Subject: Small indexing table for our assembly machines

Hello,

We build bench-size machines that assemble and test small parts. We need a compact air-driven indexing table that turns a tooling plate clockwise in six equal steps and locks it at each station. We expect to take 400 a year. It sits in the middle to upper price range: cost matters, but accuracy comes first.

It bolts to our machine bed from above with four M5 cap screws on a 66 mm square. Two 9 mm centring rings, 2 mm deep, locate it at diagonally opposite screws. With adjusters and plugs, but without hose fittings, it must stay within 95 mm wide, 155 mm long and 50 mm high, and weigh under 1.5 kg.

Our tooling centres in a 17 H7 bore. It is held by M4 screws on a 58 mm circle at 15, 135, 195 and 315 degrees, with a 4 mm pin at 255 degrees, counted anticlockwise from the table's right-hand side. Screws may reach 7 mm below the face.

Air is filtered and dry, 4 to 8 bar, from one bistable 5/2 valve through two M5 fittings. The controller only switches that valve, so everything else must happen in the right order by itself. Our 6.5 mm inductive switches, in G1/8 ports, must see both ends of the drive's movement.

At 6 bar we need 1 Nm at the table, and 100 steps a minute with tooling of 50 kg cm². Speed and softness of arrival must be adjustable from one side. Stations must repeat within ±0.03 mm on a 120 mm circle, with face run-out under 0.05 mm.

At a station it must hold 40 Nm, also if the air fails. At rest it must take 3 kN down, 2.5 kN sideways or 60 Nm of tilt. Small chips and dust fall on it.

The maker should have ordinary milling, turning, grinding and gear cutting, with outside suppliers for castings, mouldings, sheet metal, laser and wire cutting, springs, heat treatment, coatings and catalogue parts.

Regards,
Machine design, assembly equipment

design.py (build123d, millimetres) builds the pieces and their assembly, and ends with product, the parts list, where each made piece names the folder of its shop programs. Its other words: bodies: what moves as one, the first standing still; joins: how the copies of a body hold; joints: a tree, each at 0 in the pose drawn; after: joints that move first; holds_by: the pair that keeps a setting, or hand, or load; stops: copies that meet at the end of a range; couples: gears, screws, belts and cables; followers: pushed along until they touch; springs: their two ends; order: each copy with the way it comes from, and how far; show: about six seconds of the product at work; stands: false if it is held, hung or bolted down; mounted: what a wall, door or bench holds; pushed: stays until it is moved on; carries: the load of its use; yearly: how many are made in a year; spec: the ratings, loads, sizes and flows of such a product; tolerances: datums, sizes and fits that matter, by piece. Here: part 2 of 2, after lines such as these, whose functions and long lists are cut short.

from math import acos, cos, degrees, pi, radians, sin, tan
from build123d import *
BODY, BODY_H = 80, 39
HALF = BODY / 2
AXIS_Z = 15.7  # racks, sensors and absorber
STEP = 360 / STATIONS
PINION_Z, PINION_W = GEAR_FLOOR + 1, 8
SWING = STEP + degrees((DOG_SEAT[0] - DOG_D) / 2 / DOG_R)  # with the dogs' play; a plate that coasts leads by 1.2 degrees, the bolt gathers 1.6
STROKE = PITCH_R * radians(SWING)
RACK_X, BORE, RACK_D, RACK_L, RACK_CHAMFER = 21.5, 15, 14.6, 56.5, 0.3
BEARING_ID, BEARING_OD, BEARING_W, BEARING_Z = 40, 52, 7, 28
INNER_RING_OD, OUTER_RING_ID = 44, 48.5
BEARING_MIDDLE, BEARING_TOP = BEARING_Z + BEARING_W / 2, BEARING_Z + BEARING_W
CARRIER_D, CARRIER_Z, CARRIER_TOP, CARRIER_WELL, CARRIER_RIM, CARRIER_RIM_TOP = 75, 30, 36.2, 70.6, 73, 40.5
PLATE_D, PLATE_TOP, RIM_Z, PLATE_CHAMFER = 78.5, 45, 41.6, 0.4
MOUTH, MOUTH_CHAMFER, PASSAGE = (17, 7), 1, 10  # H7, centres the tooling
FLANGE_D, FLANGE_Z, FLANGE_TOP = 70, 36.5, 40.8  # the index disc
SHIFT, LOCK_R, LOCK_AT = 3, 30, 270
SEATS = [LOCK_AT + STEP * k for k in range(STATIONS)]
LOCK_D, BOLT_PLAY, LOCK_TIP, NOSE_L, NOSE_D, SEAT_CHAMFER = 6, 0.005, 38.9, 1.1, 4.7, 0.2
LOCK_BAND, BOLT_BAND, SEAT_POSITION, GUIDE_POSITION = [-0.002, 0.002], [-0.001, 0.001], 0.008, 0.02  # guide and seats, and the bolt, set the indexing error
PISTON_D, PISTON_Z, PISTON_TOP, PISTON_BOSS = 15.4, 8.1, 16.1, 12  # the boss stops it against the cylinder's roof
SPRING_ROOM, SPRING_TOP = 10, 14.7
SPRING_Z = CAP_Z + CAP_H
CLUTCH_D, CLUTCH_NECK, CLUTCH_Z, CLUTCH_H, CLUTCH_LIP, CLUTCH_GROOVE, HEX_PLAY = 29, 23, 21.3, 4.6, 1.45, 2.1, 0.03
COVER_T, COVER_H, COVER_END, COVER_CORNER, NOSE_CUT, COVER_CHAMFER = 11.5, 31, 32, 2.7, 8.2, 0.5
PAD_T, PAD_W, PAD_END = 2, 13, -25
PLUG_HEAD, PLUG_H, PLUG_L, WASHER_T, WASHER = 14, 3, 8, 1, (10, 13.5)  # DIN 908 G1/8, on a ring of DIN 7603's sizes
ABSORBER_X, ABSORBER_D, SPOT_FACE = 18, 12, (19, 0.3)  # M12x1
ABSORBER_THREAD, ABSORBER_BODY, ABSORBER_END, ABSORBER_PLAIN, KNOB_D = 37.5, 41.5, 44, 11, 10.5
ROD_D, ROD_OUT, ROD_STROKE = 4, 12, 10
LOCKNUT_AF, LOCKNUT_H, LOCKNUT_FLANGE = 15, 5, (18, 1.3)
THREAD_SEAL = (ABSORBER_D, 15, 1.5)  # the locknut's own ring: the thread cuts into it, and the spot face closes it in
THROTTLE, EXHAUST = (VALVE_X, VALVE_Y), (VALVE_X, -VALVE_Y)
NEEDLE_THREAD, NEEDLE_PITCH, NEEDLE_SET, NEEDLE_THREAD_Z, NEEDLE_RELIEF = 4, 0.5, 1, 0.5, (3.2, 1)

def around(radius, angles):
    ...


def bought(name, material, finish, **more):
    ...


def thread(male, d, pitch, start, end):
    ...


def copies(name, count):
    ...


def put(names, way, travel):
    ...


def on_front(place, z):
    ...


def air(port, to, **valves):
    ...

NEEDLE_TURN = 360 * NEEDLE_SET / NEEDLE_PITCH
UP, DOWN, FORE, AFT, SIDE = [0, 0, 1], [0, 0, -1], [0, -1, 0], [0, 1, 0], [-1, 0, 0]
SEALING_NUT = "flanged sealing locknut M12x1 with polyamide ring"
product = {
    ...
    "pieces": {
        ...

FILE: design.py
        "Locknut": bought(SEALING_NUT, "steel C45", "nickel",
                          threads=[thread(False, ABSORBER_D, 1, [0, 0, THREAD_SEAL[2]], [0, 0, LOCKNUT_H])]),
    },
    "bodies": {
        "frame": ["Housing-1"],
        "drive rack": ["Drive rack-1", "Rack seal-1", "Guide band-1", "Guide band-2"],
        "return rack": ["Return rack-1", "Rack seal-2", "Guide band-3", "Guide band-4"],
        "pinion": ["Pinion-1", "Pinion bush-1"],
        "lock": ["Lock piston-1", "Piston seal-1", "Piston seal-2", "Shift fork-1", "E-clip-1"],
        "table": ["Spindle-1", "Plate-1", "Plate dowel-1", "Bearing inner ring-1", "Ring nut-1", *copies("Plate screw", 6)],
        "clutch": ["Clutch ring-1"],
        "absorber rod": ["Absorber rod-1"],
        "needle": ["Throttle needle-1", "Needle seal-1", "Needle clip-1"],
    },
    "joins": [
        *[[part, "Housing-1", "press"] for part in copies("Sealing ball", 10) + copies("Cover dowel", 2)],
        ["Foot bush-1", "Housing-1", "press"], ["Carrier dowel-1", "Housing-1", "press"], ["Pinion bush-1", "Pinion-1", "press"],
        ["Plate dowel-1", "Spindle-1", "press"], ["Silencer-1", "Front cover-1", "press"], ["Circlip-1", "Housing-1", "snap"],
        ["Ring nut-1", "Spindle-1", "glue"],  # screwed in with thread locker that can be undone
    ],
    "joints": [
        {"name": "unlock", "type": "slide", "on": "frame", "moves": "lock", "at": [0, -LOCK_R, PISTON_Z], "axis": DOWN, "range": [0, SHIFT]},
        {"name": "index", "type": "slide", "on": "frame", "moves": "drive rack", "at": [-RACK_X, 0, AXIS_Z], "axis": AFT, "range": [0, STROKE], "after": {"unlock": SHIFT}},
        {"name": "pinion", "type": "hinge", "on": "frame", "moves": "pinion", "at": [0, 0, PINION_Z], "axis": DOWN, "range": [0, SWING]},
        {"name": "return", "type": "slide", "on": "frame", "moves": "return rack", "at": [RACK_X, 0, AXIS_Z], "axis": FORE, "range": [0, STROKE]},
        {"name": "table", "type": "hinge", "on": "frame", "moves": "table", "at": [0, 0, BEARING_Z], "axis": DOWN},
        {"name": "clutch", "type": "slide", "on": "table", "moves": "clutch", "at": [0, 0, CLUTCH_Z], "axis": DOWN, "range": [0, SHIFT]},
        {"name": "absorber", "type": "slide", "on": "frame", "moves": "absorber rod", "at": [ABSORBER_X, -HALF, AXIS_Z], "axis": FORE, "range": [0, ROD_STROKE]},
        {"name": "throttle", "type": "screw", "on": "frame", "moves": "needle", "at": on_front(THROTTLE, 0), "axis": FORE, "pitch": NEEDLE_PITCH,
         "range": [-NEEDLE_TURN, NEEDLE_TURN], "holds_by": ["Needle seal-1", "Front cover-1"]},
    ],
    "stops": [
        {"joint": "unlock", "at": 0, "between": ["Lock piston-1", "Housing-1"]},
        {"joint": "unlock", "at": SHIFT, "between": ["Lock piston-1", "Bottom cap-1"]},
        {"joint": "index", "at": 0, "between": ["Return rack-1", "Stroke stop-2"]},
        {"joint": "index", "at": STROKE, "between": ["Drive rack-1", "Stroke stop-1"]},
        {"joint": "throttle", "at": -NEEDLE_TURN, "between": ["Throttle needle-1", "Housing-1"]},
        {"joint": "throttle", "at": NEEDLE_TURN, "between": ["Needle clip-1", "Front cover-1"]},
    ],
    "couples": [
        {"follows": "clutch", "drive": "unlock", "ratio": 1, "between": ["Clutch ring-1", "Shift fork-1"]},
        {"follows": "pinion", "drive": "index", "ratio": SWING / STROKE, "between": ["Pinion-1", "Drive rack-1"]},
        {"follows": "return", "drive": "pinion", "ratio": STROKE / SWING, "between": ["Return rack-1", "Pinion-1"]},
    ],
    "followers": [
        {"joint": "table", "between": ["Clutch ring-1", "Pinion-1"], "pushed": True},  # the bolt's nose then sets its exact place
        {"joint": "absorber", "between": ["Absorber rod-1", "Return rack-1"], "toward": -1},  # by the absorber's own spring
    ],
    "springs": [{"copy": "Lock spring-1", "from": ["frame", [0, -LOCK_R, SPRING_Z]], "to": ["lock", [0, -LOCK_R, SPRING_TOP]]}],
    "order": [
        {"put": ["Housing-1"]},
        put(copies("Sealing ball", 6), SIDE, 6), put(["Sealing ball-7", "Sealing ball-8"], DOWN, 6), put("Sealing ball-10", AFT, 16),
        put(["Sealing ball-9", *copies("Cover dowel", 2)], FORE, 6), put(["Foot bush-1", "Carrier dowel-1"], UP, 45), put("Rod seal-1", UP, 25),
        {"group": "drive rack", "steps": [{"put": ["Drive rack-1"]}, put(["Rack seal-1", "Guide band-1"], FORE, 25), put("Guide band-2", AFT, 20)]},
        {"group": "return rack", "steps": [{"put": ["Return rack-1"]}, put(["Rack seal-2", "Guide band-3"], FORE, 15), put("Guide band-4", AFT, 8)]},
        put("@drive rack", FORE, 80), put("@return rack", FORE, 80),
        put(copies("Stroke stop", 2), AFT, 10), put("Rear cover-1", AFT, 15), put(copies("Cover screw", 8)[4:], AFT, 25),
        {"group": "pinion", "steps": [{"put": ["Pinion-1"]}, put("Pinion bush-1", UP, 10)]}, put("@pinion", UP, 35),  # its mark toward the lock
        {"group": "lock", "steps": [{"put": ["Lock piston-1"]}, put("Piston seal-1", DOWN, 6), put("Piston seal-2", UP, 28)]},
        {"group": "cap", "steps": [{"put": ["Bottom cap-1"]}, put("Cap seal-1", UP, 12)]},
        put("@lock", DOWN, 42), put("Lock spring-1", DOWN, 18), put("@cap", DOWN, 14), put("Circlip-1", DOWN, 5),
        {"group": "clutch", "steps": [{"put": ["Shift fork-1"]}, put("Clutch ring-1", AFT, 20)]}, put("@clutch", UP, 25),
        {"put": ["E-clip-1"], "path": [[0, 10, 0], [0, 0, 15]]},
        {"group": "spindle", "steps": [
            {"put": ["Spindle-1"]}, put("Plate dowel-1", UP, 10), put("Bearing carrier-1", DOWN, 45),
            put(["Bearing inner ring-1", "Bearing outer ring-1"], DOWN, 40), put("Ring nut-1", DOWN, 35)]},
        put("@spindle", UP, 45), put(copies("Carrier screw", 4), UP, 22), put("Wiper-1", UP, 10),
        put("Plate-1", UP, 10), put(copies("Plate screw", 6), UP, 10),
        {"group": "needle", "steps": [{"put": ["Throttle needle-1"]}, put("Needle seal-1", FORE, 5)]},
        {"group": "front cover", "steps": [
            {"put": ["Front cover-1"]}, put("Silencer-1", FORE, 8), put("@needle", FORE, 20), put("Needle clip-1", UP, 15), put("Gasket-1", AFT, 8)]},
        put("@front cover", FORE, 15), put(copies("Cover screw", 4), FORE, 25), put("Grease screw-1", FORE, 8),
        put(copies("Sealing washer", 2), SIDE, 5), put(copies("Sensor plug", 2), SIDE, 12),
        put(["Shock absorber-1", "Absorber rod-1"], FORE, 25), put(["Locknut-1", "Thread seal-1"], FORE, 38),
    ],
    "show": [
        {"move": {"unlock": SHIFT}, "seconds": 0.4}, {"move": {"index": STROKE}, "seconds": 1.4},
        {"move": {"unlock": 0}, "seconds": 0.4}, {"move": {"index": 0}, "seconds": 0.8},
    ] * 2,
    "tolerances": {
        "Spindle": {"datums": [[(BEARING_ID + INNER_RING_OD) / 4, 0, BEARING_TOP], [BEARING_ID / 2, 0, BEARING_MIDDLE]], "features": [
            {"at": [BEARING_ID / 2, 0, BEARING_MIDDLE], "size": "js5"},
            {"at": [MOUTH[0] / 2, 0, FLANGE_TOP], "size": "H7", "position": 0.01},
            *[{"at": [x, y, LOCK_TIP], "d": LOCK_D, "size": LOCK_BAND, "position": SEAT_POSITION} for x, y in around(LOCK_R, SEATS)]]},
        "Bearing carrier": {"datums": [[LOCK_R, 0, CARRIER_Z], [BEARING_OD / 2, 0, BEARING_MIDDLE]], "features": [
            {"at": [0, -LOCK_R, BEARING_MIDDLE], "d": LOCK_D, "size": LOCK_BAND, "position": GUIDE_POSITION}]},
        "Lock piston": {"features": [{"at": [(LOCK_D - BOLT_PLAY) / 2, 0, CARRIER_TOP], "size": BOLT_BAND}]},
    },
    "carries": [{"on": ["Plate-1"], "newtons": 3500}],
    "stands": False,
    "mounted": ["Housing-1"],
    "spec": {
        "size": [HALF + HALF + WASHER_T + PLUG_H, BODY + COVER_T + PAD_T + ABSORBER_END, PLATE_TOP],
        "grams": 1340,
        "mates": [["Front cover-1", "G1/8 port"], ["Rear cover-1", "G1/8 port"], ["Housing-1", "M5"], ["Plate-1", "M4"]],
        "work": [{"drive": "index", "by": "fluid", "out": "table", "travel": STEP, "newtons": 1000, "rated": 0.6 * pi * BORE**2 / 4}],
        "flows": [
            air(0, [7, -LOCK_R, PISTON_TOP + 0.15]),
            air(0, on_front((-RACK_X, 5.5), -0.4), open={"unlock": SHIFT}, shut={"unlock": 0}),
            air(1, [6, -LOCK_R, SPRING_Z + 1]),
            air(1, on_front((RACK_X + 3, 0), -5), open={"unlock": 0}, shut={"unlock": SHIFT}),
            {"of": "air", "bar": 6, "in": on_front((RACK_X + 3, 0), -5), "out": on_front(EXHAUST, 3),
             "open": {"unlock": SHIFT, "throttle": NEEDLE_TURN}, "shut": {"unlock": SHIFT, "throttle": -NEEDLE_TURN}}],
        "loads": [{"on": "Plate-1", "newtons": 3100, "way": [1, 0, 0]},
                  {"on": "Plate-1", "newtons": 2090, "way": DOWN, "at": [35, 0, PLATE_TOP]},  # 73 Nm of tilt
                  {"joint": "table", "newton_metres": 50}, {"in": "Housing-1", "bar": 8}],  # in cylinders and ducts, not in the gear room
    },
}
